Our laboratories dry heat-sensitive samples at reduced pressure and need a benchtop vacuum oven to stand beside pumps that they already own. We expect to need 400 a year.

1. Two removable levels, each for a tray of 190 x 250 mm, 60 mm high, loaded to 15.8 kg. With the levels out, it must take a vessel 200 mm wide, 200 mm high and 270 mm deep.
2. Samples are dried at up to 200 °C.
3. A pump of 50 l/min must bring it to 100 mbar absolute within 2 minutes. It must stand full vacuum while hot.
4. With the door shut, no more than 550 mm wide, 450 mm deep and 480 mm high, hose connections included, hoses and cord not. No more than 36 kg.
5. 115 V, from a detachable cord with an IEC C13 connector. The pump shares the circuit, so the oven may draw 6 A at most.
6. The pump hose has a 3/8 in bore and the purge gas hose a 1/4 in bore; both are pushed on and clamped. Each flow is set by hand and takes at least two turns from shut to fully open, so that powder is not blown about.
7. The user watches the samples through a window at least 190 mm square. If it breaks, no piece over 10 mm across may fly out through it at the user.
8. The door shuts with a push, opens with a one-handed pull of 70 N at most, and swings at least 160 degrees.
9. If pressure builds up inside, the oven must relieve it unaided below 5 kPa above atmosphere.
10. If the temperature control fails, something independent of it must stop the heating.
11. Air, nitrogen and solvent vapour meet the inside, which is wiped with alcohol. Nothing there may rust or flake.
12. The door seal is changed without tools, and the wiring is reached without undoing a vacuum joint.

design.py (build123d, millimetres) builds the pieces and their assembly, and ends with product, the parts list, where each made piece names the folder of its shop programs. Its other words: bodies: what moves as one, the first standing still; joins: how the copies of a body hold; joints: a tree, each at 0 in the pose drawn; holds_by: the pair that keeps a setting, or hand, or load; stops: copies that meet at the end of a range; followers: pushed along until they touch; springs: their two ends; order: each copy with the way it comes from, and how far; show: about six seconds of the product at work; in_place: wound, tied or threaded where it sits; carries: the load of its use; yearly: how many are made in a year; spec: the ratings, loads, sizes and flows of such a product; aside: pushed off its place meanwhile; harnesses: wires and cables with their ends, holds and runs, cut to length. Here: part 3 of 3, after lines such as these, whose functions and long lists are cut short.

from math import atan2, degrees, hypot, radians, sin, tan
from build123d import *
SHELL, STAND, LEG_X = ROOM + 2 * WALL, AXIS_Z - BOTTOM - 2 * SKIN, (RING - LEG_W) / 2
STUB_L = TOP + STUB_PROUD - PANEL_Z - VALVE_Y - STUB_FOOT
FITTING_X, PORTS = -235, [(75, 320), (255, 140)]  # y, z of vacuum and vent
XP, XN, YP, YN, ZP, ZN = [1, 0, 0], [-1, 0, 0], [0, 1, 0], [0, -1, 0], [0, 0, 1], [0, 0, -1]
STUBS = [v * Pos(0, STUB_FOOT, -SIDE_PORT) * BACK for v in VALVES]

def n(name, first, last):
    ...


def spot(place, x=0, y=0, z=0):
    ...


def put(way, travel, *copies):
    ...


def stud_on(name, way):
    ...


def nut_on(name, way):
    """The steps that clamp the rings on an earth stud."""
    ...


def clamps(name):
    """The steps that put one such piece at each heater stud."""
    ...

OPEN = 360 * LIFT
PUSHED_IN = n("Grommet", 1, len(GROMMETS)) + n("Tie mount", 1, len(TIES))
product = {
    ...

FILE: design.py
    "order": [  # panels are painted after their welds, studs and clinch nuts, before anything else goes on
        {"group": "chamber", "steps": [
            {"put": ["Chamber roof-1"]}, put(ZN, 30, "Chamber floor-1"), put(YN, 100, "Chamber frame-1"), put(YP, 150, "Chamber frame-2"),
            put(YP, 30, "Chamber back-1"), put(YP, 30, *n("Back rib", 1, 2)), put(XN, 30, *n("Port tube", 1, 2)),
            *clamps("Weld stud"), put(XN, 30, *n("Weld stud", 17, 19)), stud_on("chamber", YP),
            put(ZP, 30, "Heater-1", "Heater-3"), put(ZN, 100, "Heater-2", "Heater-4"),
            put(ZP, 150, "Heater brace-1", "Heater brace-3"), put(ZN, 220, "Heater brace-2", "Heater brace-4"),
            *clamps("Disc spring"), put(ZP, 30, "Thermocouple-2", "Lead clip-1", "Lead clip-3"), put(ZN, 30, "Lead clip-2", "Lead clip-4"), *clamps("Nut"),
            put(XN, 30, *n("Nut", 35, 36)), put(XN, 30, *n("Lead clip", 5, 6)), put(XN, 30, *n("Nut", 37, 38)),
            *[put(XN, 30, copy) for copy in ("Thermocouple-1", "Lock washer-1", "Nut-17")], *nut_on("chamber", YP),
            put(ZN, 90, "Bottom insulation-1"), put(XN, 120, "Left insulation-1"), put(XP, 40, "Right insulation-1"), put(ZP, 40, "Top insulation-1"),
            {"put": n("Tie wire", 1, 2), "in_place": "tied"}]},
        {"put": ["Base-1"]}, put(ZP, 30, *n("Rail", 1, 2)), put(ZP, 30, *n("Clinch nut M4", 9, 12)), put(YN, 30, *n("Clinch nut M4", 15, 18)),
        {"group": "front", "steps": [{"put": ["Front plate-1"]}, {"put": n("Clinch nut M4", 1, 4), "path": [[10, 0, 0], [0, 30, 0]]}]},
        put(YN, 40, "@front"), stud_on("base left", ZP), stud_on("base right", ZP), *nut_on("base left", ZP), *nut_on("base right", ZP),
        put(ZN, 30, *n("Foot", 1, 4)), {"put": ["@chamber"], "path": [[0, 0, 1], [0, 28, 0], [0, 0, 400]]},
        put(ZN, 30, *n("Disc spring", 17, 18)), put(ZN, 30, *n("Screw", 5, 8)),
        {"group": "wrap", "steps": [{"put": ["Wrap-1"]}, put(XN, 30, *n("Clinch nut M4", 5, 8)), stud_on("wrap", XN)]},
        put(XP, 380, "@wrap"), put(ZN, 30, *n("Cover screw", 23, 25)), put(YN, 30, "Cover screw-26"), *nut_on("wrap", XN),
        {"group": "partition", "steps": [
            {"put": ["Partition-1"]}, stud_on("feed", XN), stud_on("bay", XN), stud_on("grommet", XN), put(XP, 30, *n("Clinch nut M4", 13, 14)),
            put(XN, 30, *PUSHED_IN), put(XN, 30, "Terminal block-1"), put(XN, 30, *n("Screw", 9, 10))]},
        put(XN, 80, "@partition"), put(XN, 30, *n("Cover screw", 9, 12), *n("Cover screw", 27, 29)), *nut_on("grommet", XN),
        put(XN, 30, *n("Frame leaf", 1, 2)), put(XN, 30, *n("Lock washer", 15, 18)), put(XN, 30, *n("Hinge bolt", 1, 4)),
        {"group": "back", "steps": [{"put": ["Back panel-1"]}, stud_on("back", YN), put(YN, 30, "Earth tab-1"), *nut_on("back", YN), put(YN, 30, "Back insulation-1")]},
        put(YP, 40, "@back"), put(YP, 30, *n("Cover screw", 1, 8)),
        put(YP, 30, *n("Bench bracket", 1, 2)), put(YP, 30, *n("Screw", 13, 16)),
        *[{"group": f"spindle {k}", "steps": [{"put": [f"Stem-{k}"]}, put(YP, 30, f"O-ring-{k}"), put(YN, 40, f"Bonnet-{k}")]} for k in (1, 2)],
        *[{"group": f"valve {k}", "steps": [{"put": [f"Valve body-{k}"]}, put(ZP, 20, stub), put(YN, 50, f"Valve seat-{k}"), put(YP, 30, f"Connector-{k}")]}
          for k, stub in ((1, "Vacuum stub-1"), (2, "Vent stub-1"))],
        {"group": "panel", "steps": [{"put": ["Control panel-1"]}, stud_on("panel", YP), *nut_on("panel", YP), put(YN, 20, "Overlay-1")]},
        {"group": "bay", "steps": [
            {"put": ["Control case-1"]}, put(XP, 120, "Rim liner-1"), stud_on("case", ZP), put(XP, 120, "@panel"), put(XN, 30, *n("Cover screw", 19, 20)),
            *[{"put": [f"@valve {k}"], "path": [[0, 0, -75], [0, 50, 0], [100, 0, 0]]} for k in (2, 1)], put(YN, 60, "@spindle 1"), put(YN, 60, "@spindle 2"),
            put(YN, 30, "Vacuum knob-1", "Vent knob-1"), {"put": n("Set screw", 1, 2), "path": [[0, 0, 25], [0, -40, 0]]}, put(YN, 20, "Knob cap-1"),
            put(YN, 70, "Gauge-1", "Gauge dial-1", "Gauge hand-1", "Gauge lens-1"), put(YP, 90, "Gauge bracket-1"), put(YP, 70, *n("Nut", 33, 34)),
            put(YP, 70, "Gauge connector-1"), put(YP, 300, "Gauge line-1"), put(YP, 140, "Tee-1"),
            put(YN, 110, "Controller-1", "Limit control-1", "Lamp-1"), put(YN, 50, "Switch-1", "Rocker-1")]},
        put(XN, 80, "@bay"), put(XN, 120, *n("Cover screw", 13, 15), *n("Cover screw", 30, 33)), put(XN, 80, "Elbow-1"),
        put(YP, 300, "Vacuum line-1"), put(YP, 300, "Vent line-1"),
        {"group": "supply", "steps": [
            {"put": ["Rear panel-1"]}, stud_on("inlet", YN), stud_on("rear", YN), put(YN, 60, "Heat sink-1"), put(YN, 60, "Relay-1"),
            put(YP, 40, "Inlet-1", *n("Screw", 11, 12)), put(YN, 60, *n("Nut", 31, 32)), *nut_on("inlet", YN), *nut_on("rear", YN)]},
        put(YP, 80, "@supply"), put(XN, 120, *n("Cover screw", 16, 18), *n("Cover screw", 21, 22)),
        *nut_on("feed", XN), *nut_on("bay", XN), *nut_on("case", ZP),
        {"group": "cover", "steps": [{"put": ["Service cover-1"]}, stud_on("cover", XP), put(XP, 30, "Earth tab-2"), *nut_on("cover", XP)]},
        put(XN, 30, "@cover"), put(XN, 30, *n("Cover screw", 34, 37)),
        put(YN, 30, "Gasket-1"), {"put": ["Shelf-1"], "path": [[0, 0, 5], [0, -340, 0]]}, put(YN, 340, "Shelf-2"),
        {"group": "guard", "steps": [{"put": ["Guard frame-1"]}, put(YP, 30, "Mesh-1")]},
        {"group": "pane", "steps": [{"put": ["Glass-1"]}, put(ZP, 30, "Glass pad-1"), put(ZN, 30, "Glass pad-2"), put(ZP, 40, "Glass holder-1"), put(ZN, 40, "Glass carrier-1")]},
        *[{"group": f"plunger {k}", "steps": [{"put": [f"Catch spring-{k}"]}, put(way, 10, f"Shoe-{k}")]} for k, way in ((1, ZN), (2, ZP))],
        {"group": "latch", "steps": [{"put": ["Latch body-1"]}, put(XN, 30, *n("Roller", 1, 2)), put(XN, 30, "@plunger 1"), put(XN, 30, "@plunger 2"), put(XN, 30, "Latch base-1")]},
        {"group": "door", "steps": [
            {"put": ["Door-1"]}, put(YP, 30, *n("Clinch nut M3", 1, 12)), {"put": n("Clinch nut M3", 13, 14), "path": [[-10, 0, 0], [0, 30, 0]]},
            put(XN, 30, *n("Door leaf", 1, 2)), put(XP, 30, "Grip-1"), put(YP, 30, *n("Guide stud", 1, 4)),
            put(YN, 30, "Nameplate-1"), put(YN, 30, "Splinter shield-1"), put(YN, 30, "@guard"), put(YN, 30, *n("Guard screw", 1, 12)),
            put(XP, 30, "@latch"), put(XP, 30, *n("Latch screw", 1, 2)),
            put(YP, 40, *n("Glass spring", 1, 4)), put(YP, 40, "@pane"), put(XN, 8, *n("Clip", 1, 4))]},
        put(YN, 60, "@door"), put(ZP, 90, *n("Hinge pin", 1, 2)), put(XN, 10, *n("Clip", 5, 8)),
        {"group": "strike", "steps": [{"put": ["Strike plate-1"]}, put(YN, 30, "Strike-1")]},
        {"put": ["@strike"], "path": [[0, 25, 0], [40, 0, 0]], "aside": {"Roller-1": [0, 0, 1.8], "Roller-2": [0, 0, -1.8], "Shoe-1": [0, 0, 1.8], "Shoe-2": [0, 0, -1.8]}},
        put(XP, 30, *n("Screw", 1, 4)),
    ],
    "show": [{"move": {"door": 110}, "seconds": 1.5}, {"move": {"door": 0}, "seconds": 1.5},
             {"move": {"vacuum valve": OPEN, "gauge": 243}, "seconds": 1.2}, {"move": {"power": 17}, "seconds": 0.3}, {"light": True, "seconds": 0.6},
             {"move": {"vacuum valve": 0}, "seconds": 0.7}, {"move": {"vent valve": OPEN, "gauge": 0}, "seconds": 1}],
    "carries": [{"on": [shelf], "newtons": 155} for shelf in n("Shelf", 1, 2)],
    "spec": {
        "grams": 32500,
        "size": [483, 417, None], "volts": 115, "watts": 560, "range_c": [25, 200], "bake_c": 200, "mbar": 100,
        "hot": {heater: 240 for heater in n("Heater", 1, 4)}, "meets": ["air", "N2"],
        "vacuum": ["Chamber roof-1", "Chamber floor-1", "Chamber back-1", "Glass-1", "Gasket-1", *n("Port tube", 1, 2), *n("Valve body", 1, 2)],
        "wetted": ["Vacuum line-1", "Vent line-1", "Vacuum stub-1", "Vent stub-1", *n("Stem", 1, 2), *n("O-ring", 1, 2), *n("Shelf", 1, 2),
                   "Tee-1", "Elbow-1", *n("Connector", 1, 2), *n("Valve seat", 1, 2), "Gauge line-1", "Gauge connector-1", "Gauge-1"],
        "mates": [["Vacuum stub-1", "hose stub 9.53", spot(STUBS[0], z=STUB_L), ZP], ["Vent stub-1", "hose stub 6.35", spot(STUBS[1], z=STUB_L), ZP]],
        "loads": [{"in": "Chamber roof-1", "bar": 1}, {"on": "Glass-1", "newtons": 6000, "way": YP}],  # the 1 bar acts from outside
        "flows": [{"of": "air", "bar": 1, "in": [-SHELL / 2, *port], "out": spot(stub, z=STUB_L - 3), "open": {valve: OPEN}, "shut": {valve: 0}, "bore": 3}
                  for valve, port, stub in zip(("vacuum valve", "vent valve"), PORTS, STUBS)],
    },
}
